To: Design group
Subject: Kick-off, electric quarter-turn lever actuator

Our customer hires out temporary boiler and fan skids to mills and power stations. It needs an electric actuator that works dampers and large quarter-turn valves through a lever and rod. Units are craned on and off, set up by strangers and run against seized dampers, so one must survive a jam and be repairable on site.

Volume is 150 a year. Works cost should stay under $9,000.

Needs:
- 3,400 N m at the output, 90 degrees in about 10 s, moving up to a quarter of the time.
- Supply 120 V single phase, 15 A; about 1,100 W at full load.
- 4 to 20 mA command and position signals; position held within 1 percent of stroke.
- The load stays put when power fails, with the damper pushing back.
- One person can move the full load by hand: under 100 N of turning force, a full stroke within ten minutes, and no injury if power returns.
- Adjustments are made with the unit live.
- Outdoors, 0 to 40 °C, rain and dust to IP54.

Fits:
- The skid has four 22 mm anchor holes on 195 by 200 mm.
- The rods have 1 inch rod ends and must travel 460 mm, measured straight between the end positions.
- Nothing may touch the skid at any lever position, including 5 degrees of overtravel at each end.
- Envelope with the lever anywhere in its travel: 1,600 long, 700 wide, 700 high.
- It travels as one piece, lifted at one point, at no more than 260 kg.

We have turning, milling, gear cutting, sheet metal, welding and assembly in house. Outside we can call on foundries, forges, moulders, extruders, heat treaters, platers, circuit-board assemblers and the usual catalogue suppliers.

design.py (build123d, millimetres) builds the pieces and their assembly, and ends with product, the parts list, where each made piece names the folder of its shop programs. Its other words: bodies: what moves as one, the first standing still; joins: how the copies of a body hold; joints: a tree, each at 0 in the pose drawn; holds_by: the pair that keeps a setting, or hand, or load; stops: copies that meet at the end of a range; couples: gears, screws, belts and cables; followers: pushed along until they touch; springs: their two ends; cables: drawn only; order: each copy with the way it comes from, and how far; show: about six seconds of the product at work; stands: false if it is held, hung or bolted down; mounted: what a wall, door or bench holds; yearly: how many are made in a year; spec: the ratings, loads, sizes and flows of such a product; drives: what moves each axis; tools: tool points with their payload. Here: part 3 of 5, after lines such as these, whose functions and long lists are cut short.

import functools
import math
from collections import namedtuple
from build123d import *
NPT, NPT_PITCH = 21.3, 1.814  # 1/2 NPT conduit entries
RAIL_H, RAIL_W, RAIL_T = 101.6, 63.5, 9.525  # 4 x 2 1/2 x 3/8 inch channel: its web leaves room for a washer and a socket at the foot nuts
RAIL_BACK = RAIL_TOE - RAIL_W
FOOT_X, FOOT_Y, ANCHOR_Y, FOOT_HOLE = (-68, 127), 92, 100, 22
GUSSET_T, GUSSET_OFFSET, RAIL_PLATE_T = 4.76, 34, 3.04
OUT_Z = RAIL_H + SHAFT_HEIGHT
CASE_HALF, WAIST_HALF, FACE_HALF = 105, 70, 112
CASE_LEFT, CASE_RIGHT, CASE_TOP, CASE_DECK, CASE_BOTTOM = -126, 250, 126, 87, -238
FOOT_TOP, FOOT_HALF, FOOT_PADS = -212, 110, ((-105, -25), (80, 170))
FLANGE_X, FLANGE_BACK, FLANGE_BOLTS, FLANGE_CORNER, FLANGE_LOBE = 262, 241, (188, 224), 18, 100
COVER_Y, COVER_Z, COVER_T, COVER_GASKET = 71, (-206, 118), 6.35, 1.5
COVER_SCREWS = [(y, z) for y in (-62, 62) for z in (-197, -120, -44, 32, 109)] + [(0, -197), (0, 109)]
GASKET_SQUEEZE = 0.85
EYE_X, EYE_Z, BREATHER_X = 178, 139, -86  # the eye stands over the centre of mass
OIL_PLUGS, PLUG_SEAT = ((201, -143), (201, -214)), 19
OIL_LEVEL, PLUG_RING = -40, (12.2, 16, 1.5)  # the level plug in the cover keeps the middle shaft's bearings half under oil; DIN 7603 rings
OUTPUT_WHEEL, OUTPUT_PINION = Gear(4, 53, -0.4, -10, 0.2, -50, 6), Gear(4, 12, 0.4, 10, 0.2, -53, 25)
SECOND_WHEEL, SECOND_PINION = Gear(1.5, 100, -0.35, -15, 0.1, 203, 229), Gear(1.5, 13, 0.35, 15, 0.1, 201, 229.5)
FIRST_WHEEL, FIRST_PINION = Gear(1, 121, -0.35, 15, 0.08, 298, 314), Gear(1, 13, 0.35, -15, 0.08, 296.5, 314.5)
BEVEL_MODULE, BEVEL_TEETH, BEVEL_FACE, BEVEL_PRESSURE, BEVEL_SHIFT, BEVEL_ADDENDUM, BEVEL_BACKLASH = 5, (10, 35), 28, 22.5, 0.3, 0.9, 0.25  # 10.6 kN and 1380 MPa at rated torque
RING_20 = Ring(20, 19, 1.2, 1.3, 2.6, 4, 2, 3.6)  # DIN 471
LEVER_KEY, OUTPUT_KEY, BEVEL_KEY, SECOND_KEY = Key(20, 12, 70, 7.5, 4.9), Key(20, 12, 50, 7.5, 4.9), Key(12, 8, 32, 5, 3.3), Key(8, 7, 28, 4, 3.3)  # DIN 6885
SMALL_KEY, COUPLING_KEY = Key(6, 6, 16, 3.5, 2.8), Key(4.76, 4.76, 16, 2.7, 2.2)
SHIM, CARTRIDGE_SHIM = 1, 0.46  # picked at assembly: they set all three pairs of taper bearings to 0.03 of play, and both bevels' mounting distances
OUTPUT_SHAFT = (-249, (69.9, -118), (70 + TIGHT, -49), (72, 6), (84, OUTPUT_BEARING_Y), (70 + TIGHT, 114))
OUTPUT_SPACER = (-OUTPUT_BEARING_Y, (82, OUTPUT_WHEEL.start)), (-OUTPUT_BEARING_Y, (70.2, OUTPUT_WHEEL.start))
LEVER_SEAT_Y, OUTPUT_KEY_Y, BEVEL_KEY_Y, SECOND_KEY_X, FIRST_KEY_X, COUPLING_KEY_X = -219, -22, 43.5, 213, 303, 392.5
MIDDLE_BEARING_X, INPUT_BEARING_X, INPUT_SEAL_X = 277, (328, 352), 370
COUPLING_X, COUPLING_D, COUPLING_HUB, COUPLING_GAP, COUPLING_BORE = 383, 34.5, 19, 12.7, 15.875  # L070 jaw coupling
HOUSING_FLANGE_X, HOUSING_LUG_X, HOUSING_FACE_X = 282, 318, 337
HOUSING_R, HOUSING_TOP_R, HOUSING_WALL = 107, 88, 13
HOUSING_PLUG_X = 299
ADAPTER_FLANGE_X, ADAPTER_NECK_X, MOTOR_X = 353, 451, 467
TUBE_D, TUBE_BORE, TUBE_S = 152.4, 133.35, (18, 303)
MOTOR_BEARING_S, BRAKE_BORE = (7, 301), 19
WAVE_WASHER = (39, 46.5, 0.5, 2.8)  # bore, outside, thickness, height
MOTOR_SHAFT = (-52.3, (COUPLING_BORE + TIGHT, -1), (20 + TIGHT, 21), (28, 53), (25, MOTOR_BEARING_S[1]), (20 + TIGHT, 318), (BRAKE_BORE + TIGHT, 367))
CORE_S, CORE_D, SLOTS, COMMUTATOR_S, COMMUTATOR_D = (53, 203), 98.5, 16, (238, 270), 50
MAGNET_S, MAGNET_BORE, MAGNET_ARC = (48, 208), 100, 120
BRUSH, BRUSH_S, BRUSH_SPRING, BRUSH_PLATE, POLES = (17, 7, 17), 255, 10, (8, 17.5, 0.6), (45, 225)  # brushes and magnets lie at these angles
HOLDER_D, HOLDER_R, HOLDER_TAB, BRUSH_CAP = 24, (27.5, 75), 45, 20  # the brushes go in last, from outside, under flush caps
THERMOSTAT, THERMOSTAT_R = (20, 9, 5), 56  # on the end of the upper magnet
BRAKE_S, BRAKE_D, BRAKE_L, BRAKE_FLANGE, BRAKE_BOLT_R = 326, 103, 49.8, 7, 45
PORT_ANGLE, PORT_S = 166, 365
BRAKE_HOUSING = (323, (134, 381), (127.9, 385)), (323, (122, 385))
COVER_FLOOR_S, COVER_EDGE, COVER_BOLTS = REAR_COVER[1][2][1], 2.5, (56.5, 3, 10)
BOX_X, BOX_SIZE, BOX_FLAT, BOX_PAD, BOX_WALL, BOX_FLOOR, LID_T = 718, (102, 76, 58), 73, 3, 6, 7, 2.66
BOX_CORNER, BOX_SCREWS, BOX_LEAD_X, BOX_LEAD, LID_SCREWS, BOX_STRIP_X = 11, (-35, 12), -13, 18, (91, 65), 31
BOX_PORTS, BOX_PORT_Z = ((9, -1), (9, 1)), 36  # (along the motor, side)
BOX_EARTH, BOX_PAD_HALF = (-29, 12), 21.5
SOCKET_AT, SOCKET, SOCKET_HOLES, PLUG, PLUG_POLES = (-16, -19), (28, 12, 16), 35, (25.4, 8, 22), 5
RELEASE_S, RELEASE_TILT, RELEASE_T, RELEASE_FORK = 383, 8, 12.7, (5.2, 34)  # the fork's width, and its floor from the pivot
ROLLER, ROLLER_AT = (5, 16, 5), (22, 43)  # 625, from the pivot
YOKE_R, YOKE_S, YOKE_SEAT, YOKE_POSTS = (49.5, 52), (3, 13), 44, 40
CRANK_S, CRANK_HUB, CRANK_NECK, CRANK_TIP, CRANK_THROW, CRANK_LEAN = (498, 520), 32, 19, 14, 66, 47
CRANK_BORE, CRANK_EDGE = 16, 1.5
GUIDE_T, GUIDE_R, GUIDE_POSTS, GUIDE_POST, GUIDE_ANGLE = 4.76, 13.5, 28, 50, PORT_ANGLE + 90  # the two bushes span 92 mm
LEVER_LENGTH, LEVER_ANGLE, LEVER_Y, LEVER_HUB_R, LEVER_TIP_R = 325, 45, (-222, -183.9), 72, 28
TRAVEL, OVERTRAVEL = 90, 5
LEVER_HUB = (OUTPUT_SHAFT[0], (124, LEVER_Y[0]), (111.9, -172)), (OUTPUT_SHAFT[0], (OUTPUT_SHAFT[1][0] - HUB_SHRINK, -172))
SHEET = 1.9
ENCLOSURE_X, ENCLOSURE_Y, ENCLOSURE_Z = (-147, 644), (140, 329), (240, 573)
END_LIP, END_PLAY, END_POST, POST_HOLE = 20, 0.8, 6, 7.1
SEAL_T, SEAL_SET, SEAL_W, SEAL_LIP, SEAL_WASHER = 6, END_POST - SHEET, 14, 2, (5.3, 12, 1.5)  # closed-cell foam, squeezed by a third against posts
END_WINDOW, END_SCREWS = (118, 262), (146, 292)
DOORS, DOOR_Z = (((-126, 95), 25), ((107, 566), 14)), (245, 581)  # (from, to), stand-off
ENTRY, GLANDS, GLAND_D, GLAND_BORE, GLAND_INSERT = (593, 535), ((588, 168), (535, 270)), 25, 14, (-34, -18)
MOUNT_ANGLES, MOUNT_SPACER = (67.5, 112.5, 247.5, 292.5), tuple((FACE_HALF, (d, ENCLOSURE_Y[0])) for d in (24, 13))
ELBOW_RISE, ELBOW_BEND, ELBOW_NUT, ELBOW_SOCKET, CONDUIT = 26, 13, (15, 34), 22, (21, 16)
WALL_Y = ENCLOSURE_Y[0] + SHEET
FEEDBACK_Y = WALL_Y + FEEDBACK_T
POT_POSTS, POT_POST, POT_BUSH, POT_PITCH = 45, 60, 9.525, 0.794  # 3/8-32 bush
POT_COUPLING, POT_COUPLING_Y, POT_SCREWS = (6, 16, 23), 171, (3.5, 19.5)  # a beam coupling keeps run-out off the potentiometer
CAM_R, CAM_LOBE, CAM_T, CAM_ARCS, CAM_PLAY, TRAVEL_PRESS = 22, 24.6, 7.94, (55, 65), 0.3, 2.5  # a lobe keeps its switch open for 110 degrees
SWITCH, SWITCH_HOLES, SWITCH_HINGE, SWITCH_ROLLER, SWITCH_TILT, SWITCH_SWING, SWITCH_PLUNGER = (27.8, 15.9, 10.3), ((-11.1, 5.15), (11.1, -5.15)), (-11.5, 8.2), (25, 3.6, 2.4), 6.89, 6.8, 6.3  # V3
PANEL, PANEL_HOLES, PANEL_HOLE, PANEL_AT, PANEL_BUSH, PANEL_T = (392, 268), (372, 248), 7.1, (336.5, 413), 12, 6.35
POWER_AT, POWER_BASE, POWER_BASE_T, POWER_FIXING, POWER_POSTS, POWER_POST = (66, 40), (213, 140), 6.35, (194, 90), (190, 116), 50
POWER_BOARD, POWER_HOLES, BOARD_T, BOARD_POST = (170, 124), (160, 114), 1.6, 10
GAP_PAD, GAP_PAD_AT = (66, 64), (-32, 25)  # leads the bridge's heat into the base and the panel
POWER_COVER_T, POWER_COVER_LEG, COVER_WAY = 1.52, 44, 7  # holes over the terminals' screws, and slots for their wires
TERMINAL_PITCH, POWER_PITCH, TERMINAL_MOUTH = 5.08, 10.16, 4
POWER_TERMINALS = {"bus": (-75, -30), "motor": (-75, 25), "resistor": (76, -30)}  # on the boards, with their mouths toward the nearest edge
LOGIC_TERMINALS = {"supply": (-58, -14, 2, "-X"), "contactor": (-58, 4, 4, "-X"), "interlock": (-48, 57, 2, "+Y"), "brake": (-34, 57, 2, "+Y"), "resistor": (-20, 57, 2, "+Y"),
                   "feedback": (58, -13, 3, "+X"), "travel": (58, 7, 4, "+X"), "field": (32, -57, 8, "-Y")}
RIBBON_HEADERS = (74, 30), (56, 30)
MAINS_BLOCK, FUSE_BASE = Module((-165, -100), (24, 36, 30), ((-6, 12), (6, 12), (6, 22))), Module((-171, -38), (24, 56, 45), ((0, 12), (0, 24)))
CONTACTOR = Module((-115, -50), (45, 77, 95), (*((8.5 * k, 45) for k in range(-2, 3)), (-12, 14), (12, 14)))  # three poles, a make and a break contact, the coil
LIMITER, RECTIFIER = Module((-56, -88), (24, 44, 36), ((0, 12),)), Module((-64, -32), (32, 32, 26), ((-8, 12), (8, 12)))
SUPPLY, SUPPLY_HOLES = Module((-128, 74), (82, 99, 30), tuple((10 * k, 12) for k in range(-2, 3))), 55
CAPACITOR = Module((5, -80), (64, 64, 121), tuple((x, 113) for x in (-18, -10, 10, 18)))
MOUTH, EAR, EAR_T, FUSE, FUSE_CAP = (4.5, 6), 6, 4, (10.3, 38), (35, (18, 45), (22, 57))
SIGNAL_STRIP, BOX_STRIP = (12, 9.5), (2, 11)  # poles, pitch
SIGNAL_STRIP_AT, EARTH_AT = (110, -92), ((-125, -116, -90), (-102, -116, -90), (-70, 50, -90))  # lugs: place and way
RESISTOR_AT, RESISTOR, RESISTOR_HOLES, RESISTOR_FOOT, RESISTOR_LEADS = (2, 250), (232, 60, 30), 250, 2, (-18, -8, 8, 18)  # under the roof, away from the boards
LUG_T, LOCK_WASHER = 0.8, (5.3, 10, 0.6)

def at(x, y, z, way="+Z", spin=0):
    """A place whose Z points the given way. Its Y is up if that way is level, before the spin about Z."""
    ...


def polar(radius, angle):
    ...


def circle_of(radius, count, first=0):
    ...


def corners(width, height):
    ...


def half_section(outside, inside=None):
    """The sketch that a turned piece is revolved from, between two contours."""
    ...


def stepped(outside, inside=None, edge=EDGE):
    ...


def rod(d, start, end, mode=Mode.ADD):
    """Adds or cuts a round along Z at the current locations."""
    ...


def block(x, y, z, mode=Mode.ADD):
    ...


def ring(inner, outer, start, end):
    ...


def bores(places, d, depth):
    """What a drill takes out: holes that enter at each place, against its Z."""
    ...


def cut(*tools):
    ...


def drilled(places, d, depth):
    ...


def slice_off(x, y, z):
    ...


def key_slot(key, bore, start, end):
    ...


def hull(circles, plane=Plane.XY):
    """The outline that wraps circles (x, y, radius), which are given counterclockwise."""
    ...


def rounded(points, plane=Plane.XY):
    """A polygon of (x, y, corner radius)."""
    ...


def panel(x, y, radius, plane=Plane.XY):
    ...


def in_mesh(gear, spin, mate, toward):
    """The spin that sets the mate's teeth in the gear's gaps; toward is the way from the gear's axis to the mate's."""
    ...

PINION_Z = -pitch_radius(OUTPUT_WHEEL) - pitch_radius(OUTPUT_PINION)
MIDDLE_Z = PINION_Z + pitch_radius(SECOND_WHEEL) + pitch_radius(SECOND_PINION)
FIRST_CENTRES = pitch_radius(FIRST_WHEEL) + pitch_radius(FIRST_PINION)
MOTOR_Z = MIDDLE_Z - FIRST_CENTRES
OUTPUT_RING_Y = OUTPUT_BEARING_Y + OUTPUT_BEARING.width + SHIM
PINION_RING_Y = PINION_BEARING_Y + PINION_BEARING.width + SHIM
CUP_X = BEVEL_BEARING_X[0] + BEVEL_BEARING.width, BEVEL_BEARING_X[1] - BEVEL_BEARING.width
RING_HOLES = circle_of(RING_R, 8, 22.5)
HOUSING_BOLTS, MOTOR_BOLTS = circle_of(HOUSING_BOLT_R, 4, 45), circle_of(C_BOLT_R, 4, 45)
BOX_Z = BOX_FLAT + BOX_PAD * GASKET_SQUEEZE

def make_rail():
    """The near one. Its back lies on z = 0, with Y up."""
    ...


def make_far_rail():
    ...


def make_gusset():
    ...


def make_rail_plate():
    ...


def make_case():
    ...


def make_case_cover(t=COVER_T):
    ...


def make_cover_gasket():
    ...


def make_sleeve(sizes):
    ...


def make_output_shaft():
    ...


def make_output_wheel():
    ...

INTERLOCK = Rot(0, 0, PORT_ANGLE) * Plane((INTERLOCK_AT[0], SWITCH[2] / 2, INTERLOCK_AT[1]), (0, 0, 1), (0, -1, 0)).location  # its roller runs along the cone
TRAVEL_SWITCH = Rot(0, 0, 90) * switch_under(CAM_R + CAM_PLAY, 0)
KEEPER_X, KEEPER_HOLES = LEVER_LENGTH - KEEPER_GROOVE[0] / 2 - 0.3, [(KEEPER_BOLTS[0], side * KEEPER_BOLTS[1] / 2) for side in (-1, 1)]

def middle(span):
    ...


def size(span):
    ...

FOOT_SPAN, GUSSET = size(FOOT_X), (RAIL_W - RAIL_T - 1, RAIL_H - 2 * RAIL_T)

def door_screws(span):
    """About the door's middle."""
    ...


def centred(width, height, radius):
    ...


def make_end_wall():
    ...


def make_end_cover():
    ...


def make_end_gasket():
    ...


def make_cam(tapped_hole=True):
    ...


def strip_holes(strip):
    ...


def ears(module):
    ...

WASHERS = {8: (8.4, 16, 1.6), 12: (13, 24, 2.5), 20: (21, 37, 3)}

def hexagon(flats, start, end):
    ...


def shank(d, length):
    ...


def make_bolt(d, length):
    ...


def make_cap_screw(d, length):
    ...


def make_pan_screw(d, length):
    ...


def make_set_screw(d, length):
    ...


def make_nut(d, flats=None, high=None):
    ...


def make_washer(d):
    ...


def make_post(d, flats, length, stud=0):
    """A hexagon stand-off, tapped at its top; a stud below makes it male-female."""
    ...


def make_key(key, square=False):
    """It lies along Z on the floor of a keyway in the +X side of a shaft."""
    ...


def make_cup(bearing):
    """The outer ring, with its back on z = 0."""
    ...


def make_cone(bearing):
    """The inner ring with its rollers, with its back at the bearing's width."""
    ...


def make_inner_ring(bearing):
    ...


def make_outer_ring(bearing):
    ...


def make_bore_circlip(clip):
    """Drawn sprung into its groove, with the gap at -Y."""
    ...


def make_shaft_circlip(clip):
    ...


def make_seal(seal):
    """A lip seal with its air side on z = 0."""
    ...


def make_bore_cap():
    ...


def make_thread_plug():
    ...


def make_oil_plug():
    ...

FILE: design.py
def make_level_plug():
    with BuildPart() as plug:
        rod(17, 0, 3)
        add(hexagon(13, 3, 9))
        shank(12, 12)
    return plug.part


def make_breather():
    with BuildPart() as breather:
        add(hexagon(14, 0, 5))
        revolve(stepped((5, (8, 10), (14, 17)), edge=1.5), Axis.Z)
        shank(12, 9)
        rod(4, -9, 9, Mode.SUBTRACT)
        drilled([at(4, 0, 7.5, "+X")], 2, 8)
    return breather.part


def make_eye_bolt():
    with BuildPart() as eye:
        shank(12, 20.5)
        revolve(half_section([(15, 0), (15, 4.5), (3.4, 10)]), Axis.Z)
        with Locations(at(0, 0, 26, "-Y")):
            Torus(21, 6)
    return eye.part


def sector(inner, outer, middle_angle, arc, plane=Plane.XY):
    angles = middle_angle - arc / 2, middle_angle, middle_angle + arc / 2
    with BuildSketch(plane) as outline:
        with BuildLine():
            for r in (inner, outer):
                ThreePointArc(*[polar(r, a) for a in angles])
            for a in angles[::2]:
                Line(polar(inner, a), polar(outer, a))
        make_face()
    return outline.sketch


def make_coupling_hub():
    with BuildPart() as hub:
        revolve(stepped((0, (COUPLING_D, COUPLING_HUB)), (0, (COUPLING_BORE, COUPLING_HUB)), 0.3), Axis.Z)
        for angle in (0, 120, 240):
            extrude(sector(10.5, COUPLING_D / 2 - 0.4, angle, 30, Plane.XY.offset(COUPLING_HUB)), COUPLING_GAP - 1, dir=(0, 0, 1))
        key_slot(COUPLING_KEY, COUPLING_BORE, 0, COUPLING_HUB)
    return hub.part


def make_spider():
    with BuildPart() as spider:
        rod(20.6, 0, COUPLING_GAP)
        for angle in range(30, 360, 60):
            extrude(sector(9, COUPLING_D / 2 - 0.1, angle, 30), COUPLING_GAP, dir=(0, 0, 1))
    return spider.part


def slot_outline():
    return hull([(31, 0, 2.4), (42, 0, 4.2)], Plane.XY.offset(CORE_S[0]))


def make_core():
    with BuildPart() as core:
        revolve(stepped(*[(CORE_S[0], (d, CORE_S[1])) for d in (CORE_D, MOTOR_SHAFT[4][0] - 0.02)], 0.3), Axis.Z)
        with PolarLocations(0, SLOTS):
            cut(Solid.extrude(slot_outline().face(), (0, 0, size(CORE_S))), slice_off((44, CORE_D), (-1.2, 1.2), CORE_S))
    return core.part


def make_winding():
    with BuildPart() as winding:
        for start, end in ((CORE_S[0] - 22, CORE_S[0]), (CORE_S[1], CORE_S[1] + 22)):
            revolve(panel((22, 47), (start, end), 6, Plane.XZ), Axis.Z)
        with PolarLocations(0, SLOTS):
            add(Solid.extrude(slot_outline().face().moved(Pos(0, 0, -5)), (0, 0, size(CORE_S) + 10)))
        add(ring(52, 58, CORE_S[1] + 15, COMMUTATOR_S[0]))
    return winding.part


def make_commutator():
    with BuildPart() as commutator:
        revolve(stepped((COMMUTATOR_S[0], (58, COMMUTATOR_S[0] + 4), (COMMUTATOR_D, COMMUTATOR_S[1])), (COMMUTATOR_S[0], (MOTOR_SHAFT[4][0] - 0.02, COMMUTATOR_S[1]))), Axis.Z)
        with PolarLocations(0, 2 * SLOTS, 180 / SLOTS / 2):
            cut(slice_off((COMMUTATOR_D / 2 - 1, 30), (-0.35, 0.35), (COMMUTATOR_S[0] + 4, COMMUTATOR_S[1])))
    return commutator.part


def make_magnet():
    with BuildPart() as magnet:
        extrude(sector(MAGNET_BORE / 2, TUBE_BORE / 2 - 0.03, 0, MAGNET_ARC, Plane.XY.offset(MAGNET_S[0])), size(MAGNET_S), dir=(0, 0, 1))
    return magnet.part


BRUSH_BACK, SPRING_SEAT = COMMUTATOR_D / 2 + BRUSH[0], (5.2, 2)


def lead_socket():
    drilled([at(0, HOLDER_D / 2 + 1, HOLDER_TAB, "+Y")], 4, 3.5)

def make_brush_holder():
    """Z runs out from the motor's axis, Y along it. The lead plugs through its side into the brass sleeve."""
    inner, outer = HOLDER_R
    with BuildPart() as holder:
        revolve(stepped((inner, (HOLDER_D - 1, inner + 8), (HOLDER_D + 0.05, outer)), (inner, (BRUSH_CAP, outer)), 0.3), Axis.Z)
        lead_socket()
    return holder.part


def make_brush_sleeve():
    with BuildPart() as sleeve:
        rod(BRUSH_CAP, HOLDER_R[0], BRUSH_BACK + BRUSH_SPRING)
        block((-BRUSH[1] / 2 - 0.05, BRUSH[1] / 2 + 0.05), (-BRUSH[2] / 2 - 0.05, BRUSH[2] / 2 + 0.05), HOLDER_R, Mode.SUBTRACT)
        lead_socket()
    return sleeve.part


def make_brush_cap():
    seat = BRUSH_BACK + BRUSH_SPRING + BRUSH_PLATE[2]
    with BuildPart() as cap:
        revolve(stepped((seat, (BRUSH_CAP, HOLDER_R[1] - 0.4))), Axis.Z)
        block((-1, 1), (-8, 8), (HOLDER_R[1] - 3, HOLDER_R[1]), Mode.SUBTRACT)
    return cap.part


def make_brush():
    with BuildPart() as brush:
        block((-BRUSH[1] / 2, BRUSH[1] / 2), (-BRUSH[2] / 2, BRUSH[2] / 2), (20, BRUSH_BACK))
        rod(SPRING_SEAT[0], BRUSH_BACK, BRUSH_BACK + SPRING_SEAT[1])
        cut(bores([at(0, 20, 0, "+Y")], COMMUTATOR_D, 40))
    return brush.part


def make_brush_lead():
    """The contact plate, and the copper rope inside the spring; its 11 mm of slack for wear aren't drawn"""
    with BuildPart() as lead:
        extrude(centred(*BRUSH_PLATE[:2], 1).moved(Pos(0, 0, BRUSH_BACK + BRUSH_SPRING)), BRUSH_PLATE[2])
        rod(SPRING_SEAT[0], BRUSH_BACK + BRUSH_SPRING - SPRING_SEAT[1], BRUSH_BACK + BRUSH_SPRING)
        rod(1.6, BRUSH_BACK + SPRING_SEAT[1], BRUSH_BACK + BRUSH_SPRING)
    return lead.part


def make_wave_washer():
    bore, outer, t, height = WAVE_WASHER
    rims = [Edge.make_spline([(*polar(d / 2, a), (height - t) * (1 - math.cos(math.radians(3 * a))) / 2) for a in range(0, 360, 15)], periodic=True) for d in (bore, outer)]
    with BuildPart() as washer:
        add(Solid.extrude(Face.make_surface_from_curves(*rims), (0, 0, t)))
    return washer.part


def make_thermostat():
    with BuildPart() as thermostat:
        extrude(centred(*THERMOSTAT[:2], 2), THERMOSTAT[2])
    return thermostat.part


def make_brake_body():
    screws = [at(*p, BRAKE_L) for p in circle_of(BRAKE_BOLT_R, 3, 60)]
    with BuildPart() as body:
        add([ring(31, BRAKE_D, 0, BRAKE_FLANGE), ring(31, BRAKE_D, BRAKE_FLANGE + 7, BRAKE_L), *bores(screws, 9, BRAKE_L)])
        drilled(screws, 5.3, BRAKE_L)
        add(bores([at(0, y, RELEASE_S - BRAKE_S + 4) for y in (-YOKE_POSTS, YOKE_POSTS)], 8, 12))
        drilled([at(0, BRAKE_D / 2, RELEASE_S - BRAKE_S, "+Y")], 4.1, BRAKE_D)
    return body.part


def make_brake_yoke():
    """The hand release without its handle, about its pivot on Y."""
    with BuildPart() as yoke:
        extrude(sector(*YOKE_R, 0, 180, Plane.XY.offset(YOKE_S[0])), size(YOKE_S), dir=(0, 0, 1))
        block((YOKE_SEAT, YOKE_R[1]), (-6, 6), YOKE_S)
        for side, way in ((1, "+Y"), (-1, "-Y")):
            block((-4, 4), (side * (YOKE_POSTS + 4.2), side * YOKE_R[1]), (-4, YOKE_S[1]))
            add(bores([at(0, side * YOKE_R[0], 0, way)], 4, 13))
        drilled([at(YOKE_R[1], 0, middle(YOKE_S), "+X")], 4.5, 9)
    return yoke.part


def make_brake_disc():
    with BuildPart() as disc:
        revolve(stepped((BRAKE_FLANGE + 0.15, (79, BRAKE_FLANGE + 6.85), (30, BRAKE_FLANGE + 20)), (BRAKE_FLANGE + 0.15, (BRAKE_BORE, BRAKE_FLANGE + 20)), 0), Axis.Z)
        key_slot(SMALL_KEY, BRAKE_BORE, 0, BRAKE_L)
    return disc.part


def make_bush(outer, length, rim, rim_t):
    with BuildPart() as bush:
        revolve(stepped((0, (rim, rim_t), (outer + 0.04, length)), (0, (CRANK_BORE, length)), 0.3), Axis.Z)
    return bush.part


def make_switch():
    length, high, t = SWITCH
    with BuildPart() as body:
        extrude(centred(length, high, 1), t)
        add([slice_off((SWITCH_HINGE[0] - 1.5, SWITCH_HINGE[0] + 1.5), (high / 2 - 0.8, high / 2 + 1.2), z) for z in ((0, 2.4), (t - 2.4, t))])
        cut(bores([at(*SWITCH_HINGE, t - 1)], 1.6, t - 2), bores([at(*p, t) for p in SWITCH_HOLES], 3.1, t), bores([at(SWITCH_PLUNGER, high / 2 + 6, t / 2, "+Y")], 4, 12), slice_off((-7, 7), (-4, 4), (t - 0.25, t)))
        block((-9.25, -8.75), (-high / 2 - 8, 0), (t / 2 - 2.4, t / 2 + 2.4))
        for y in (4.5, -1.5):
            block((length / 2 - 1, length / 2 + 8), (y - 0.25, y + 0.25), (t / 2 - 2.4, t / 2 + 2.4))
        cut(bores([at(-7.5, -high / 2 - 5, t / 2, "+X")], 1.6, 3), bores([at(length / 2 + 5, 6, t / 2, "+Y")], 1.6, 9))
    return body.part


def make_switch_lever():
    """As it stands free on its switch."""
    reach, rise, r = SWITCH_ROLLER
    with BuildPart() as lever:
        with Locations(at(*SWITCH_HINGE, SWITCH[2] / 2, spin=SWITCH_TILT)):
            rod(1.4, -4.05, 4.05)
            block((0, reach), (0.4, 0.9), (-2.2, 2.2))
            for side in (-1, 1):
                block((reach - 1.5, reach + 1.5), (0.4, rise + 0.2), (side * 1.7, side * 2.2))
            with Locations((reach, rise)):
                rod(2 * r, -1.6, 1.6)
                rod(1.6, -2.5, 2.5)
        add(bores([at(SWITCH_PLUNGER, 10.85, SWITCH[2] / 2, "+Y")], 3, 4))
    return lever.part


def pressed(angle):
    """Swings a switch's lever in by that angle."""
    return Pos(*SWITCH_HINGE) * Rot(0, 0, -angle) * Pos(*SWITCH_HINGE).inverse()


def make_earth_lug():
    with BuildPart() as lug:
        extrude(hull([(0, 0, 4.75), (7, 0, 1.7)]), LUG_T)
        add(bores([at(11.5, 0, 2, "+X")], 4, 5))
        cut(bores([at(0, 0, 1)], 5.3, 1), bores([at(11.5, 0, 2, "+X")], 2.4, 5))
    return lug.part


def make_pot():
    with BuildPart() as pot:
        revolve(stepped((-13, (22.2, 0), (POT_BUSH, 8)), edge=0.3), Axis.Z)
        block((-9, 9), (-16, -8), (-3.5, -2))
        add([slice_off((x - 1.2, x + 1.2), (-22, -15), (-3, -2.5)) for x in (-6, 0, 6)])
        rod(6.1, -5, 8, Mode.SUBTRACT)
        rod(12.2, -7.1, -4.9, Mode.SUBTRACT)
    return pot.part


def make_pot_shaft():
    with BuildPart() as shaft:
        revolve(stepped((-7, (12, -5), (6, 25)), edge=0.3), Axis.Z)
    return shaft.part


def make_pot_coupling():
    bore, outer, length = POT_COUPLING
    with BuildPart() as coupling:
        revolve(stepped((0, (outer, length)), (0, (bore, length)), 0.3), Axis.Z)
        for k in range(6):  # its helical cut, as slits from either side
            block((-outer if k % 2 else -4.5, 4.5 if k % 2 else outer), (-outer, outer), (7.3 + 1.6 * k, 7.7 + 1.6 * k), Mode.SUBTRACT)
        drilled([at(outer / 2, 0, z, "+X") for z in POT_SCREWS], 3, outer / 2)
    return coupling.part


def make_elbow():
    """A liquid-tight conduit elbow: its thread points to -Z, its mouth to +X."""
    with BuildPart() as elbow:
        with BuildLine():
            FilletPolyline((0, 0, 0), (0, 0, ELBOW_RISE), (ELBOW_NUT[0] + 1, 0, ELBOW_RISE), radius=ELBOW_BEND)
        with BuildSketch():
            Circle(12)
            Circle(8, mode=Mode.SUBTRACT)
        sweep()
        revolve(stepped((-10, (NPT, 0), (30, 3.5)), (-10, (16, 3.5)), 0.4), Axis.Z)
        with Locations(at(0, 0, ELBOW_RISE, "+X")):
            add(hexagon(29, ELBOW_NUT[0], ELBOW_NUT[1] - 4))
            add(Solid.revolve(stepped((ELBOW_NUT[1] - 5, (27, ELBOW_NUT[1])), edge=1.5).face(), 360, Axis.Z))
            rod(16, ELBOW_BEND, ELBOW_SOCKET, Mode.SUBTRACT)
            rod(CONDUIT[0], ELBOW_SOCKET, ELBOW_NUT[1], Mode.SUBTRACT)
    return elbow.part


def conduit_line(first, last, through):
    """From the socket of one elbow through some places into the socket of another."""
    ends = [[(elbow * Pos(x, 0, ELBOW_RISE)).position for x in (ELBOW_SOCKET, ELBOW_NUT[1] + 1)] for elbow in (first, last)]
    ways = (ends[0][1] - ends[0][0]).normalized(), (ends[1][0] - ends[1][1]).normalized()
    return Wire([Edge.make_line(*ends[0]), Edge.make_spline([ends[0][1], *map(Vector, through), ends[1][1]], ways), Edge.make_line(*ends[1][::-1])])


def make_conduit(line):
    with BuildPart() as conduit:
        with BuildSketch(Plane(line @ 0, z_dir=line % 0)):
            Circle(CONDUIT[0] / 2)
            Circle(CONDUIT[1] / 2, mode=Mode.SUBTRACT)
        sweep(path=line)
    return conduit.part


def make_gland():
    with BuildPart() as gland:
        add([hexagon(30, 0, 5), hexagon(30, 12, 26)])
        revolve(stepped((-8, (GLAND_D, 12), (26, 36)), edge=1), Axis.Z)
        rod(GLAND_BORE, -8, 36, Mode.SUBTRACT)
    return gland.part


def make_gland_insert(cores, d):
    with BuildPart() as insert:
        rod(GLAND_BORE, *GLAND_INSERT)
        drilled([at(*p, GLAND_INSERT[1]) for p in cores], d + 0.1, size(GLAND_INSERT))
    return insert.part


def strip_pole(strip, k):
    return (k - (strip[0] - 1) / 2) * strip[1]


def make_strip(strip):
    """A barrier terminal strip along X, with two screws on each pole."""
    poles, pitch = strip
    with BuildPart() as piece:
        block((-(poles + 2) * pitch / 2, (poles + 2) * pitch / 2), (-11, 11), (0, 6))
        add([slice_off((x - 0.7, x + 0.7), (-11, 11), (6, 14)) for x in (strip_pole(strip, k - 0.5) for k in range(poles + 1))])
        add(bores([at(strip_pole(strip, k), y, 10) for k in range(poles) for y in (-5.5, 5.5)], 6.5, 4))
        drilled([at(x, 0, 6) for x in strip_holes(strip)], 3.4, 6)
    return piece.part


def plug_pole(k):
    return (k - (PLUG_POLES - 1) / 2) * TERMINAL_PITCH


def plug_outline(play=0):
    """Two of its corners are cut off, so that it goes in one way only."""
    x, y = PLUG[0] / 2 + play, PLUG[1] / 2 + play
    return rounded([(-x, -y, 0), (x, -y, 0), (x, y - 2, 0), (x - 2, y, 0), (2 - x, y, 0), (-x, y - 2, 0)], Plane.XY.offset(SOCKET[2] / 2))


def make_socket():
    with BuildPart() as socket:
        extrude(centred(*SOCKET[:2], 1), SOCKET[2])
        extrude(centred(SOCKET_HOLES + 7, 7, 3), 4)
        extrude(plug_outline(-0.02), SOCKET[2], mode=Mode.SUBTRACT)
        drilled([at(side * SOCKET_HOLES / 2, 0, 4) for side in (-1, 1)], 3.4, 4)
        drilled([at(plug_pole(k), SOCKET[1] / 2, 4, "+Y") for k in range(PLUG_POLES)], 4, 4)
    return socket.part


def make_plug():
    with BuildPart() as plug:
        extrude(plug_outline(), PLUG[2])
        drilled([at(plug_pole(k), 0, SOCKET[2] / 2 + PLUG[2]) for k in range(PLUG_POLES)], 3, 4)
    return plug.part


def make_module(module, on_ears=True):
    """An insulating case with wire mouths, and wells over the screws that clamp the wires."""
    width, length, height = module.size
    with BuildPart() as case:
        extrude(centred(width, length, width / 2 - 0.5 if module is CAPACITOR else 2), height)
        if on_ears:
            extrude(hull([(*p, EAR) for p in ears(module)]), EAR_T)
            drilled([at(*p, EAR_T) for p in ears(module)], 4.5, EAR_T)
        for side, way in ((-1, "-Y"), (1, "+Y"))[module is CAPACITOR:2 - (module is SUPPLY)]:
            drilled([at(x, side * length / 2, z, way) for x, z in module.mouths], MOUTH[0], mouth_depth(module))
            drilled([at(x, side * (length / 2 - mouth_depth(module) + 2), height) for x, z in module.mouths if z == module.mouths[0][1]], MOUTH[0], 3)
    return case.part


def mouth_depth(module):
    return MOUTH[1] + 8 * (module is CAPACITOR)


def make_supply():
    with BuildPart() as supply:
        add(make_module(SUPPLY, False))
        drilled([at(0, y, 0, "-Z") for y in (-SUPPLY_HOLES / 2, SUPPLY_HOLES / 2)], 3, 5)
        drilled([at(x, y, SUPPLY.size[2]) for x in range(-30, 31, 10) for y in range(-20, 41, 10)], 5, 0.8)
    return supply.part


def make_rectifier():
    height = RECTIFIER.size[2]
    with BuildPart() as rectifier:
        add(make_module(RECTIFIER, False))
        drilled([at(0, 0, height)], 11, height - 8)
        drilled([at(0, 0, 8)], 5.3, 8)
    return rectifier.part


def make_resistor():
    length, width, height = RESISTOR
    with BuildPart() as resistor:
        block((-length / 2, length / 2), (-width / 2, width / 2), (0, height))
        extrude(centred(RESISTOR_HOLES + 16, width - 10, 4), RESISTOR_FOOT)
        cut([slice_off((-length / 2, length / 2), (y - 1.5, y + 1.5), (height - 3, height)) for y in range(-24, 25, 6)])
        drilled([at(*p, RESISTOR_FOOT) for p in circle_of(RESISTOR_HOLES / 2, 2)], 6.5, RESISTOR_FOOT)
    return resistor.part


def make_fuse_holder():
    top = FUSE_BASE.size[2]
    with BuildPart() as holder:
        add(make_module(FUSE_BASE))
        drilled([at(0, 0, top)], FUSE[0] + 0.3, top - EAR_T)
        drilled([at(0, 0, top)], FUSE_CAP[1][0], top - FUSE_CAP[0] + 2)
    return holder.part


def make_fuse_cap():
    with BuildPart() as cap:
        revolve(stepped(FUSE_CAP), Axis.Z)
        rod(FUSE[0] + 0.3, 0, EAR_T + FUSE[1], Mode.SUBTRACT)
    return cap.part


def make_gap_pad():
    with BuildPart() as pad:
        extrude(centred(*GAP_PAD, 0), BOARD_POST)
    return pad.part


# ---------------------------------------------------------------- Where things stand
def on_output(y=0, way="+Y", spin=0, z=0):
    return at(0, y, OUT_Z + z, way, spin)


def along_motor(z, x=0, way="+X", spin=0):
    return at(x, 0, OUT_Z + z, way, spin)


def on_motor(s=0, spin=0, way="+X"):
    return along_motor(MOTOR_Z, MOTOR_X + s, way, spin)


def key_on(shaft, key, d, z):
    return shaft * Pos(d / 2 - key.in_shaft, 0, z)


def spot(place, x=0, y=0, z=0):
    return [round(v, 2) for v in (place * Pos(x, y, z)).position]


def cam_spin(side):
    """Sets a cam so that the ramp on that side has pressed its switch in by TRAVEL_PRESS."""
    roller = (TRAVEL_SWITCH * Pos(*SWITCH_HINGE) * Rot(0, 0, SWITCH_TILT - TRAVEL_PRESS) * Pos(*SWITCH_ROLLER[:2])).position
    top, foot = (Vector(*polar(r, side * angle)) for r, angle in zip((CAM_LOBE, CAM_R), CAM_ARCS))
    normal = (foot - top).cross(Vector(0, 0, side)).normalized()
    return math.degrees(math.atan2(roller.Y, roller.X) - math.atan2(normal.Y, normal.X) + side * math.acos((top.dot(normal) + SWITCH_ROLLER[2]) / roller.length))


SIDES = ((-1, "+Y", "-Y"), (1, "-Y", "+Y"))  # side, inward, outward
PINION_SPIN = in_mesh(OUTPUT_WHEEL, LEVER_ANGLE, OUTPUT_PINION, 270)
BEVEL_SPIN = ((180 - PINION_SPIN) * BEVEL_TEETH[1] + 180) / BEVEL_TEETH[0] % (360 / BEVEL_TEETH[0])
MIDDLE_SPIN = in_mesh(SECOND_WHEEL, BEVEL_SPIN, SECOND_PINION, 90)
INPUT_SPIN = min((in_mesh(FIRST_WHEEL, MIDDLE_SPIN, FIRST_PINION, 270) + 360 * k / FIRST_PINION.teeth for k in range(FIRST_PINION.teeth)), key=lambda a: abs(a % 180 - CRANK_LEAN))
OUTPUT, PINION, BEVEL = on_output(spin=LEVER_ANGLE), on_output(spin=PINION_SPIN, z=PINION_Z), along_motor(PINION_Z, spin=BEVEL_SPIN)
MIDDLE, INPUT, ROTOR, CRANK = along_motor(MIDDLE_Z, spin=MIDDLE_SPIN), along_motor(MOTOR_Z, spin=INPUT_SPIN), on_motor(spin=INPUT_SPIN + 180), on_motor(spin=INPUT_SPIN % 180)
CASE, HOUSING, MOTOR, BRAKE = at(0, 0, OUT_Z), along_motor(MOTOR_Z), on_motor(), on_motor(BRAKE_S, PORT_ANGLE + 180)
RELEASE = BRAKE * Pos(0, 0, RELEASE_S - BRAKE_S)
BOX = at(BOX_X, 0, OUT_Z + MOTOR_Z + BOX_Z)
FRONT, BACK = (at(middle(ENCLOSURE_X), y, middle(ENCLOSURE_Z), "+Y") for y in (ENCLOSURE_Y[0], ENCLOSURE_Y[1] - SHEET))
ENDS = [at(x, middle(ENCLOSURE_Y), middle(ENCLOSURE_Z), way) for x, way in zip(ENCLOSURE_X, ("+X", "-X"))]  # Z points into the enclosure
DOOR_PLACES = [at(middle(span), ENCLOSURE_Y[1] + post, middle(DOOR_Z), "-Y") for span, post in DOORS]
PLATE = at(PANEL_AT[0], WALL_Y + PANEL_BUSH + PANEL_T, PANEL_AT[1], "+Y")  # the panel's face
POWER = PLATE * Pos(*POWER_AT, POWER_BASE_T)
RESISTOR_SEAT = at(*RESISTOR_AT, ENCLOSURE_Z[1] - SHEET - PANEL_BUSH, "-Z")
POWER_TOP = POWER * Pos(0, 0, POWER_POST + POWER_COVER_T)
POWER_PCB, LOGIC_PCB = POWER * Pos(0, 0, BOARD_POST), POWER_TOP * Pos(0, 0, BOARD_POST - POWER_COVER_T)
LUGS_AT = [PLATE * at(x, y, 0, spin=way) for x, y, way in EARTH_AT] + [BOX * Pos(*BOX_EARTH, BOX_FLOOR)]
FEEDBACK = on_output(FEEDBACK_Y)
POT = FEEDBACK * at(0, 0, POT_POST + SHEET, "-Z", -90)
SWITCHES = [FEEDBACK * TRAVEL_SWITCH * Pos(0, 0, k * SWITCH[2]) for k in (0, 1)] + [MOTOR * INTERLOCK]
SWITCH_PRESS = (TRAVEL_PRESS, 0, 0)
HOLDERS = [on_motor(BRUSH_S, angle) * at(0, 0, 0, "+X") for angle in POLES]
ARM = RELEASE * at(0, RELEASE_T / 2, 0, "-Y")
CAMS = [FEEDBACK * at(0, 0, (k + 0.5) * SWITCH[2] - CAM_T / 2, spin=spin) for k, spin in enumerate((cam_spin(1), TRAVEL + cam_spin(-1)))]  # closed, open
ELBOWS = [at(ENTRY[0], ENCLOSURE_Y[0], ENTRY[1], "-Y", -107), BOX * at(BOX_PORTS[1][0], BOX_SIZE[1] / 2, BOX_PORT_Z, "+Y"),
          BOX * at(BOX_PORTS[0][0], -BOX_SIZE[1] / 2, BOX_PORT_Z, "-Y", -90), on_motor(spin=PORT_ANGLE) * at(BRAKE_HOUSING[0][1][0] / 2 + 2, 0, PORT_S, "+X", -48)]
MOTOR_LINE = conduit_line(ELBOWS[0], ELBOWS[1], [(560, 108, 428), (576, 88, 378), (622, 70, 353)])
BRAKE_LINE = conduit_line(ELBOWS[2], ELBOWS[3], [(731, -88, 276), (752, -104, 235), (785, -109, 218)])
RAILS = [at(middle(FOOT_X), side * RAIL_BACK, RAIL_H / 2, outward) for side, _, outward in SIDES]  # midway between the feet
FEET = [(x, y) for y in (-FOOT_Y, FOOT_Y) for x in FOOT_X]
CAP = OUTPUT * at(0, 0, LEVER_HUB[0][0], "-Z")


# ---------------------------------------------------------------- Wiring
POWER_WIRE, CONTROL_WIRE, SIGNAL_WIRE, RIBBON = 3, 2, 1.6, 1  # 14, 18 and 22 AWG; all wire in the conduits is rated 600 V, the thin ones in PTFE
GLAND_CORES = [(3.3, 0), (-3.3, 0), (0, -4)], circle_of(4.5, 10)  # places in the inserts that grip them
BUNDLE = {"A1": (0, -3.4), "earth": (0, 0), "A2": (0, 3.4), "brake +": (3.6, -1.2), "brake -": (3.6, 1.2), "lock 1": (-3.6, -1.2), "lock 2": (-3.6, 1.2)}  # places in the conduits


def point_on(place, x, y, z):
    return (place * Pos(x, y, z)).position


def on_panel(*points):
    return [point_on(PLATE, *p) for p in points]


def laid(d, points):
    """(place, direction) along straights whose corners are bent to 3.3 diameters."""
    ways = [(b - a).normalized() for a, b in zip(points, points[1:])]
    stations = [(points[0], ways[0])]
    for corner, before, after in zip(points[1:], ways, ways[1:]):
        back = 3.3 * d * math.tan(math.radians(before.get_angle(after)) / 2)
        stations += [(corner - before * back, before), (corner + after * back, after)]
    return stations + [(points[-1], ways[-1])]


def in_conduit(first, line, last, name):
    """A wire's stations from the thread of one elbow through the conduit to the thread of the other."""
    out, across = BUNDLE[name]
    turned = lambda place, *way: point_on(place, *way) - place.position
    elbow = lambda place, side: [(point_on(place, x, side * across, z), turned(place, *way) * side) for x, z, way in (
        (-out, -11, (0, 0, 1)), (-out, ELBOW_RISE - ELBOW_BEND, (0, 0, 1)), (ELBOW_BEND, ELBOW_RISE + out, (1, 0, 0)))]
    up, frames, steps = turned(first, 0, 0, 1), [], 14
    for k in range(1, steps):
        ahead = line % (k / steps)
        up = (up - ahead * up.dot(ahead)).normalized()
        frames.append((line @ (k / steps), ahead, up))
    wind = up.get_signed_angle(turned(last, 0, 0, 1), ahead)
    between = [(p + (up * out + up.cross(ahead) * across).rotate(Axis((0, 0, 0), ahead), wind * k / (steps - 2)), ahead) for k, (p, ahead, up) in enumerate(frames)]
    return elbow(first, 1) + between + elbow(last, -1)[::-1]


def cable(d, colour, *runs):
    """Runs are lists of corners and, between them, of a conduit's stations."""
    stations = []
    for k, run in enumerate(runs):
        if k % 2:
            stations += run
        else:
            before = [runs[k - 1][-1][0], runs[k - 1][-1][0] + runs[k - 1][-1][1] * run[0]] if k else []
            after = [runs[k + 1][0][0] - runs[k + 1][0][1] * run[-1], runs[k + 1][0][0]] if k + 1 < len(runs) else []
            stations += laid(d, before + [p for p in run if isinstance(p, Vector)] + after)[bool(before):-1 if after else None]
    stations = [s for s, before in zip(stations, [None, *stations]) if not before or (s[0] - before[0]).length > 0.6]
    return {"d": d, "finish": f"{colour} plastic", "through": [["frame", [round(v, 3) for v in p], [round(v, 4) for v in way]] for p, way in stations]}


def screw_of(strip, where, pole, row, rise):
    """Panel places from a strip's screw up to that height."""
    return [(where[0] + strip_pole(strip, pole), where[1] + 5.5 * row, w) for w in (10, rise)]


def logic_pole(name, k, out=12):
    """Panel places from the mouth of a terminal on the interface board straight out."""
    x, y, poles, way = LOGIC_TERMINALS[name]
    dx, dy = {"-X": (-1, 0), "+X": (1, 0), "-Y": (0, -1), "+Y": (0, 1)}[way]
    along, w = (k - (poles - 1) / 2) * TERMINAL_PITCH, LOGIC_W + TERMINAL_MOUTH
    return [(POWER_AT[0] + x + dx * r + abs(dy) * along, POWER_AT[1] + y + dy * r + abs(dx) * along, w) for r in (3, 3 + out)]


def power_pole(name, k):
    """The same on the power board, out through its cover."""
    x, y = POWER_TERMINALS[name]
    return [(POWER_AT[0] + x + math.copysign(r, x), POWER_AT[1] + y + (k - 0.5) * POWER_PITCH, POWER_W + TERMINAL_MOUTH + 2) for r in (5, 44 + 4 * k)]


def mouth(module, k, end, out=13):
    """The same from a module's lower (-1) or upper end."""
    (u, v), (x, w), half = module.place, module.mouths[k], module.size[1] / 2
    return [(u + x, v + end * r, w) for r in (half - mouth_depth(module), half + out)]


def resistor_lead(k):
    return [tuple(point_on(PLATE.inverse() * RESISTOR_SEAT, RESISTOR[0] / 2 + r, -RESISTOR_LEADS[k], RESISTOR[2] / 2)) for r in (0, 30)]


def hop(first, last, height=None):
    """From one terminal to another, directly or at a height over the panel."""
    over = [(*end[-1][:2], height) for end in (first, last) if height and abs(end[-1][2] - height) > 1]
    return on_panel(*first, *over, *last[::-1])


def lug_barrel(k, out=38):
    return [point_on(LUGS_AT[k], r, 0, 2) for r in (11.5, out)]


def gland_core(gland, k, top):
    return [Vector(*GLANDS[gland], z) + Vector(*GLAND_CORES[gland][k]) for z in (ENCLOSURE_Z[0] - 60, top)]


def in_box(*points):
    return [point_on(BOX, *p) for p in points]


def in_motor(*points):
    return [point_on(MOTOR, *p) for p in points]


def switch_tab(k, common, rise):
    """From the side of a switch's common or normally closed tab."""
    x, y = (-9, -SWITCH[1] / 2 - 6.5) if common else (SWITCH[0] / 2 + 6.5, 4.5)
    if k == 2:
        return [point_on(SWITCHES[k], x, y, z) for z in (SWITCH[2] / 2 - 2.4, -rise)]
    out = (0, -1) if common else (1, 0)
    return [point_on(SWITCHES[k], x + out[0] * r, y + out[1] * r, z) for r, z in ((1.5, SWITCH[2] / 2), (14 - 4 * k, SWITCH[2] / 2), (14 - 4 * k, rise - k * SWITCH[2]))]


def plug_wire(k):
    """Down into the plug in the terminal box."""
    return in_box(*[(SOCKET_AT[0] + plug_pole(k), SOCKET_AT[1], BOX_FLOOR + SOCKET[2] / 2 + PLUG[2] + z) for z in (12, -4)])


def socket_wire(k, top):
    """Out of the side of its socket, and up."""
    x, y = SOCKET_AT[0] + plug_pole(k), SOCKET_AT[1] + SOCKET[1] / 2
    return in_box((x, y - 4, BOX_FLOOR + 4), (x, y + 6.5, BOX_FLOOR + 4), (x, y + 6.5, top))


POWER_W, LOGIC_W = POWER_BASE_T + BOARD_POST + BOARD_T, POWER_BASE_T + POWER_POST + BOARD_POST + BOARD_T
TO_BOX, TO_BRAKE = (functools.partial(in_conduit, *run) for run in ((ELBOWS[0], MOTOR_LINE, ELBOWS[1]), (ELBOWS[2], BRAKE_LINE, ELBOWS[3])))
LEAD_S = BOX_X - MOTOR_X + BOX_LEAD_X
UPPER, LOWER = 1, -1
PLUG_WIRES = (0, "brake +", "orange", "brake", 0), (1, "brake -", "orange", "brake", 1), (2, "lock 1", "yellow", "interlock", 0), (4, "lock 2", "yellow", "interlock", 1)  # the fourth pole joins the interlock to the thermostat
# Supply rails
#   120 V AC, 15 A, 20 A briefly: the plant's feeder, drawn as stubs, through gland 1 to the mains block; the 20 A fuse lies in the live core.
#   Earth: feeder, motor and control supply each have a lug and screw of their own. Doors and covers carry nothing electric, and are earthed through the unpainted seats of their posts.
#   170 V DC, 7 A: through the contactor's first pole, the inrush limiter and the rectifier to the bus capacitor, which takes 10 of the 13 A of ripple, and on to the power board.
#   24 V DC, 2.2 A: the control supply, to the interface board, which makes 5 V for its controller and the potentiometer.
# Drives and inputs
#   Motor, 90 V 10 A, limited to 13 A driving or braking: the H-bridge on the power board, the contactor's other two poles, two 14 AWG wires through the motor conduit, the brush holders.
#   Braking resistor, 47 ohms 400 W: a MOSFET on the power board switches it across the bus at 203 V; a rated load that drives the motor gives it 390 W.
#   Contactor, 24 V 0.23 A: its coil lies in series with the crank's interlock, the thermostats of motor and resistor, and the plant's stop button. It holds itself by its make contact
#     only while the power board reports ready (under 80 C, under 225 V, no more than 10.5 A for long). Once out, it stays out until power-up, the reset key or the plant's reset.
#     Its break contact tells the plant, on the signal strip.
#   Brake, 24 V 1 A: fed by that make contact, and switched by three MOSFETs in series: the controller's release, the power board's ready, and drive pulses behind the travel switches.
#     So every trip, stop and limit sets it without the controller. Brake, interlock and thermostat leave the motor by a keyed plug in its terminal box.
#   Travel switches: each lies in the line that drives its direction, and the controller reads both. Potentiometer: three wires to an analogue input.
#   Command (4 to 20 mA into 200 ohms), position signal, reset and stop button: through gland 2 to the signal strip, and on to the interface board. A ribbon joins the boards.
CABLES = [
    *[cable(POWER_WIRE, colour, gland_core(0, k, 274 - 5 * k) + on_panel(*mouth(MAINS_BLOCK, k, LOWER, 21 + 5 * k)[::-1])) for k, colour in enumerate(("black", "white"))],
    cable(POWER_WIRE, "green", gland_core(0, 2, 259) + lug_barrel(0)[::-1]),
    *[cable(POWER_WIRE, "black", on_panel(mouth(first, 0, UPPER)[0], mouth(last, k, LOWER)[0])) for first, last, k in ((MAINS_BLOCK, FUSE_BASE, 0), (LIMITER, RECTIFIER, 1))],
    cable(POWER_WIRE, "black", hop(mouth(FUSE_BASE, 1, UPPER), mouth(CONTACTOR, 0, UPPER))), cable(POWER_WIRE, "black", hop(mouth(CONTACTOR, 0, LOWER, 18), mouth(LIMITER, 0, LOWER, 16))),
    cable(POWER_WIRE, "white", hop(mouth(MAINS_BLOCK, 1, UPPER, 12), mouth(RECTIFIER, 0, LOWER, 12), 114)),
    cable(CONTROL_WIRE, "black", hop(mouth(FUSE_BASE, 0, UPPER, 22), mouth(SUPPLY, 0, LOWER))), cable(CONTROL_WIRE, "white", hop(mouth(MAINS_BLOCK, 2, UPPER, 8), mouth(SUPPLY, 1, LOWER, 9), 66)),
    cable(CONTROL_WIRE, "green", lug_barrel(2, 24) + hop([(EARTH_AT[2][0], EARTH_AT[2][1] - 24, 38)], mouth(SUPPLY, 2, LOWER, 9), 38)),
    *[cable(POWER_WIRE, colour, hop(mouth(RECTIFIER, k, UPPER, 12), mouth(CAPACITOR, 3 * k, UPPER), CAPACITOR.mouths[0][1])) for k, colour in enumerate(("blue", "red"))],
    *[cable(POWER_WIRE, colour, hop(mouth(CAPACITOR, 1 + k, UPPER, 20), power_pole("bus", k), CAPACITOR.mouths[0][1])) for k, colour in enumerate(("blue", "red"))],
    *[cable(CONTROL_WIRE, "white", hop(power_pole("resistor", k), resistor_lead(2 + k), resistor_lead(2 + k)[0][2])) for k in (0, 1)],
    *[cable(SIGNAL_WIRE, "yellow", hop(logic_pole("resistor", k, 22 + 3 * k), resistor_lead(k))) for k in (0, 1)],
    *[cable(CONTROL_WIRE, colour, hop(mouth(SUPPLY, 3 + k, LOWER, 9), logic_pole("supply", k, 30), LOGIC_W + TERMINAL_MOUTH)) for k, colour in enumerate(("blue", "red"))],
    *[cable(CONTROL_WIRE, "blue", hop(mouth(CONTACTOR, pole, end, 19), logic_pole("contactor", k, 30), LOGIC_W + TERMINAL_MOUTH + 30 * (end == LOWER)))
      for k, (pole, end) in enumerate(((5, UPPER), (6, UPPER), (3, UPPER), (3, LOWER)))],
    *[cable(SIGNAL_WIRE, "grey", hop(mouth(CONTACTOR, 4, end, 8), screw_of(SIGNAL_STRIP, SIGNAL_STRIP_AT, k, 1, 126 + 3 * k), 126 + 3 * k)) for k, end in enumerate((UPPER, LOWER))],
    *[wire for k, (name, colour) in enumerate((("A1", "red"), ("A2", "black"))) for wire in (
        cable(POWER_WIRE, colour, hop(power_pole("motor", k), mouth(CONTACTOR, 1 + k, UPPER), 80 + 5 * k)),
        cable(POWER_WIRE, colour, hop(mouth(CONTACTOR, 1 + k, LOWER), [(-190, -20, 102 + 6 * k)], 102 + 6 * k) + [111 + 6 * k], TO_BOX(name),
              [12 + 10 * k, *in_box(*[(BOX_STRIP_X + 5.5, 5.5 - 11 * k, z) for z in (BOX_PORT_Z - 3.5 + 7 * k, BOX_FLOOR + 10)])]))],
    cable(POWER_WIRE, "green", lug_barrel(1, 32) + on_panel((EARTH_AT[1][0], EARTH_AT[1][1] - 32, 64), (-205, -110, 64)) + [64], TO_BOX("earth"), [15, *lug_barrel(3, BOX_PORTS[1][0] - BOX_EARTH[0])[::-1]]),
    *[cable(POWER_WIRE, colour, in_box((BOX_STRIP_X - 5.5, 5.5 * side, BOX_FLOOR + 10), (BOX_STRIP_X - 5.5, 5.5 * side, 28), (BOX_LEAD_X, 3 * side, 28))
            + in_motor((3 * side, 52, LEAD_S), (3 * side, 52, 286), *[(*polar(HOLDER_TAB, a), 286) for a in angles], (*polar(HOLDER_TAB, angles[-1]), BRUSH_S + HOLDER_D / 2 - 2.5)))
      for side, colour, angles in ((1, "red", POLES[:1]), (-1, "black", (160, POLES[1])))],
    *[cable(SIGNAL_WIRE, colour, on_panel(*logic_pole(terminal, pole, 26 - 3 * k)) + [81], TO_BOX(name), [16, *plug_wire(k)]) for k, name, colour, terminal, pole in PLUG_WIRES],
    *[cable(SIGNAL_WIRE, "orange", socket_wire(k, BOX_PORT_Z) + [19], TO_BRAKE(name), [6.5]) for k, name, *_ in PLUG_WIRES[:2]],
    # a loop of 120 mm lets the rear cover come off, and the switch's push-on tabs be reached
    *[cable(SIGNAL_WIRE, "yellow", socket_wire(2 + k, BOX_PORT_Z - 4) + [19], TO_BRAKE(name),
            [5.6, *in_motor((*polar(54, PORT_ANGLE + 3 * k), 384), (*polar(54, PORT_ANGLE + 10 + 3 * k), 428 + 3 * k), (*polar(54, PORT_ANGLE + 62), 428 + 3 * k), (*polar(52, PORT_ANGLE + 62), 390 + 22 * k)),
             *switch_tab(2, not k, 18)[::-1]]) for k, name in enumerate(("lock 1", "lock 2"))],
    *[cable(SIGNAL_WIRE, "yellow", socket_wire(3 + k, 24) + in_box((BOX_LEAD_X - 6.3, 1.5 - 3 * k, 24 + 3 * k))
            + in_motor(*[(1.5 - 3 * k, THERMOSTAT_R, s) for s in (LEAD_S - 6.3, MAGNET_S[1] + THERMOSTAT[2])])) for k in (0, 1)],
    *[cable(SIGNAL_WIRE, "violet", [point_on(POT, x, y, -2.75) for x, y in ((6 * k - 6, -22), (6 * k - 6, -50))] + on_panel(*logic_pole("feedback", k, 105)[::-1])) for k in range(3)],
    *[cable(SIGNAL_WIRE, "brown", switch_tab(k // 2, k % 2, 90 + 3 * k) + on_panel(*logic_pole("travel", k, 105)[::-1])) for k in range(4)],
    *[cable(SIGNAL_WIRE, "grey", on_panel(*logic_pole("field", k, 22), *screw_of(SIGNAL_STRIP, SIGNAL_STRIP_AT, 2 + k, 1, 40)[::-1])) for k in range(8)],
    *[cable(SIGNAL_WIRE, "grey", gland_core(1, k, 256 + 2 * k) + on_panel((40, -157 + 2 * k, 90), *screw_of(SIGNAL_STRIP, SIGNAL_STRIP_AT, k, -1, 50)[::-1])) for k in range(len(GLAND_CORES[1]))],
    cable(RIBBON, "grey", on_panel(*[(POWER_AT[0] + x, POWER_AT[1] + RIBBON_HEADERS[0][1], w) for x, w in (
        (RIBBON_HEADERS[0][0], POWER_W + 9), (RIBBON_HEADERS[0][0], POWER_W + 18), (93, POWER_W + 18), (93, 10), (113, 10), (113, LOGIC_W + 20), (RIBBON_HEADERS[1][0], LOGIC_W + 20), (RIBBON_HEADERS[1][0], LOGIC_W + 9))])),
]

if __name__ == "__main__":
    gusset, rail_plate, cam = make_gusset(), make_rail_plate(), make_cam()
    end_wall, end_cover, end_gasket, mount_spacer = make_end_wall(), make_end_cover(), make_end_gasket(), make_sleeve(MOUNT_SPACER)
    bolt, cap_screw, pan_screw, washer, key, circlip, seal, cup, cone, inner, outer, post = map(functools.cache, (
        make_bolt, make_cap_screw, make_pan_screw, make_washer, make_key, make_bore_circlip, make_seal, make_cup, make_cone, make_inner_ring, make_outer_ring, make_post))
    foot_nut, bore_cap, thread_plug, oil_plug, coupling_hub, magnet, brush = make_nut(20), make_bore_cap(), make_thread_plug(), make_oil_plug(), make_coupling_hub(), make_magnet(), make_brush()
    brush_holder, brush_sleeve, brush_lead, brush_cap = make_brush_holder(), make_brush_sleeve(), make_brush_lead(), make_brush_cap()
    switch, switch_lever, elbow, gland, gland_nut, cam_screw = make_switch(), make_switch_lever(), make_elbow(), make_gland(), make_nut(GLAND_D, 30, 3.5), make_set_screw(4, 16)
    pot_screw, shaft_circlip, earth_lug, lock_washer = make_set_screw(3, 5), make_shaft_circlip(RING_20), make_earth_lug(), ring(*LOCK_WASHER[:2], 0, LOCK_WASHER[2])
    output_shim, pinion_shim, brush_spring, weld_bush = ring(90, 99.8, 0, SHIM), ring(63, 71.8, 0, SHIM), ring(SPRING_SEAT[0], 6.4, 0, BRUSH_SPRING), ring(6, 12, 0, PANEL_BUSH)
    deep_post, door_post, end_post = (ring(5, POST_HOLE, 0, length) for length in (DOORS[0][1], DOORS[1][1], END_POST))
    logic_post, seal_washer = ring(3, 4.2, 0, BOARD_POST), ring(*SEAL_WASHER[:2], 0, SEAL_WASHER[2])
    resistor_seats = [RESISTOR_SEAT * Pos(*p) for p in circle_of(RESISTOR_HOLES / 2, 2)]
    end_seats = [place * at(*p, -SEAL_SET - SHEET, "-Z") for place in ENDS for p in corners(*END_SCREWS)]
    door_seats = [place * at(*p, 0, "-Z") for place, (span, _) in zip(DOOR_PLACES, DOORS) for p in door_screws(span)]
    cover_face = at(CASE_LEFT - COVER_GASKET * GASKET_SQUEEZE, 0, OUT_Z, "-X")
    plug_ring, level_plug = ring(*PLUG_RING[:2], 0, PLUG_RING[2]), make_level_plug()
    plug_seats = [*(CASE * at(x, 3 - CASE_HALF, z, "-Y") for x, z in OIL_PLUGS), CASE * at(BREATHER_X, 0, CASE_TOP), HOUSING * at(3 - HOUSING_R, 0, HOUSING_PLUG_X, "-X"), cover_face * Pos(0, OIL_LEVEL + 6, COVER_T)]
    flange_bolts = [(x, FIRST_CENTRES + y) for x, y in corners(*FLANGE_BOLTS)]
    flange_seats = [HOUSING * Pos(*p, HOUSING_FLANGE_X - 1) for p in flange_bolts[1::2]] + [HOUSING * Pos(*p, ADAPTER_FLANGE_X - 1) for p in HOUSING_BOLTS]
    lid = BOX * Pos(0, 0, BOX_SIZE[2] + COVER_GASKET * GASKET_SQUEEZE)
    guide, roller = on_motor(COVER_FLOOR_S - GUIDE_POST, GUIDE_ANGLE), ARM * Pos(*ROLLER_AT, (RELEASE_T - ROLLER[2]) / 2)
    handle, keeper = CRANK * Pos(CRANK_THROW, 0), OUTPUT * at(KEEPER_X, 0, LEVER_Y[1], spin=180)
    gland_places = [at(x, y, ENCLOSURE_Z[0], "-Z") for x, y in GLANDS]
    output_bearings = [on_output(side * (OUTPUT_RING_Y - SHIM), inward) for side, inward, _ in SIDES]
    pinion_bearings = [on_output(side * (PINION_RING_Y - SHIM), inward, z=PINION_Z) for side, inward, _ in SIDES]
    bevel_bearings = [along_motor(PINION_Z, x, way) for x, way in zip(CUP_X, ("-X", "+X"))]
    fast_bearings = [along_motor(MOTOR_Z, x) for x in (*INPUT_BEARING_X, *(MOTOR_X + s for s in MOTOR_BEARING_S))]
    assembly = Compound(children=[
        CASE * make_case(),  # Case-1
        at(0, -RAIL_BACK, RAIL_H / 2, "-Y") * make_rail(),  # Rail-1
        at(0, RAIL_BACK, RAIL_H / 2, "+Y") * make_far_rail(),  # Far rail-1
        *[place * at(x + u + GUSSET_T / 2, -GUSSET[1] / 2, RAIL_T, "-X", 90) * gusset for place in RAILS for x in (-FOOT_SPAN / 2, FOOT_SPAN / 2) for u in (-GUSSET_OFFSET, GUSSET_OFFSET)],  # Gusset
        *[place * Pos(0, 0, RAIL_T + GUSSET[0] - RAIL_PLATE_T) * rail_plate for place in RAILS],  # Rail plate
        *[at(*p, z) * washer(20) for z in (OUT_Z + FOOT_TOP, RAIL_H - RAIL_T - WASHERS[20][2]) for p in FEET],  # Foot washer
        *[at(*p, OUT_Z + FOOT_TOP + WASHERS[20][2]) * bolt(20, 80) for p in FEET],  # Foot bolt
        *[at(*p, RAIL_H - RAIL_T - WASHERS[20][2], "-Z") * foot_nut for p in FEET],  # Foot nut
        at(CASE_LEFT, 0, OUT_Z, "-X") * make_cover_gasket(),  # Cover gasket-1
        cover_face * make_case_cover(),  # Case cover-1
        *[cover_face * Pos(*p, COVER_T) * bolt(6, 16) for p in COVER_SCREWS],  # Cover bolt
        CASE * at(EYE_X, 0, EYE_Z, spin=-12) * make_eye_bolt(),  # Lifting eye-1
        plug_seats[2] * Pos(0, 0, PLUG_RING[2]) * make_breather(),  # Breather-1
        *[place * Pos(0, 0, PLUG_RING[2]) * oil_plug for place in plug_seats[:2]],  # Oil plug
        *[place * plug_ring for place in plug_seats],  # Plug ring
        *[CASE * at(x, side * FACE_HALF, z, outward) * thread_plug for side, _, outward in SIDES for x, z in RING_HOLES if side < 0 or abs(x) > abs(z)],  # Thread plug
        OUTPUT * make_output_shaft(),  # Output shaft-1
        OUTPUT * make_output_wheel(),  # Output wheel-1
        key_on(OUTPUT, OUTPUT_KEY, OUTPUT_SHAFT[3][0], OUTPUT_KEY_Y) * key(OUTPUT_KEY),  # Output key-1
        OUTPUT * make_sleeve(OUTPUT_SPACER),  # Output spacer-1
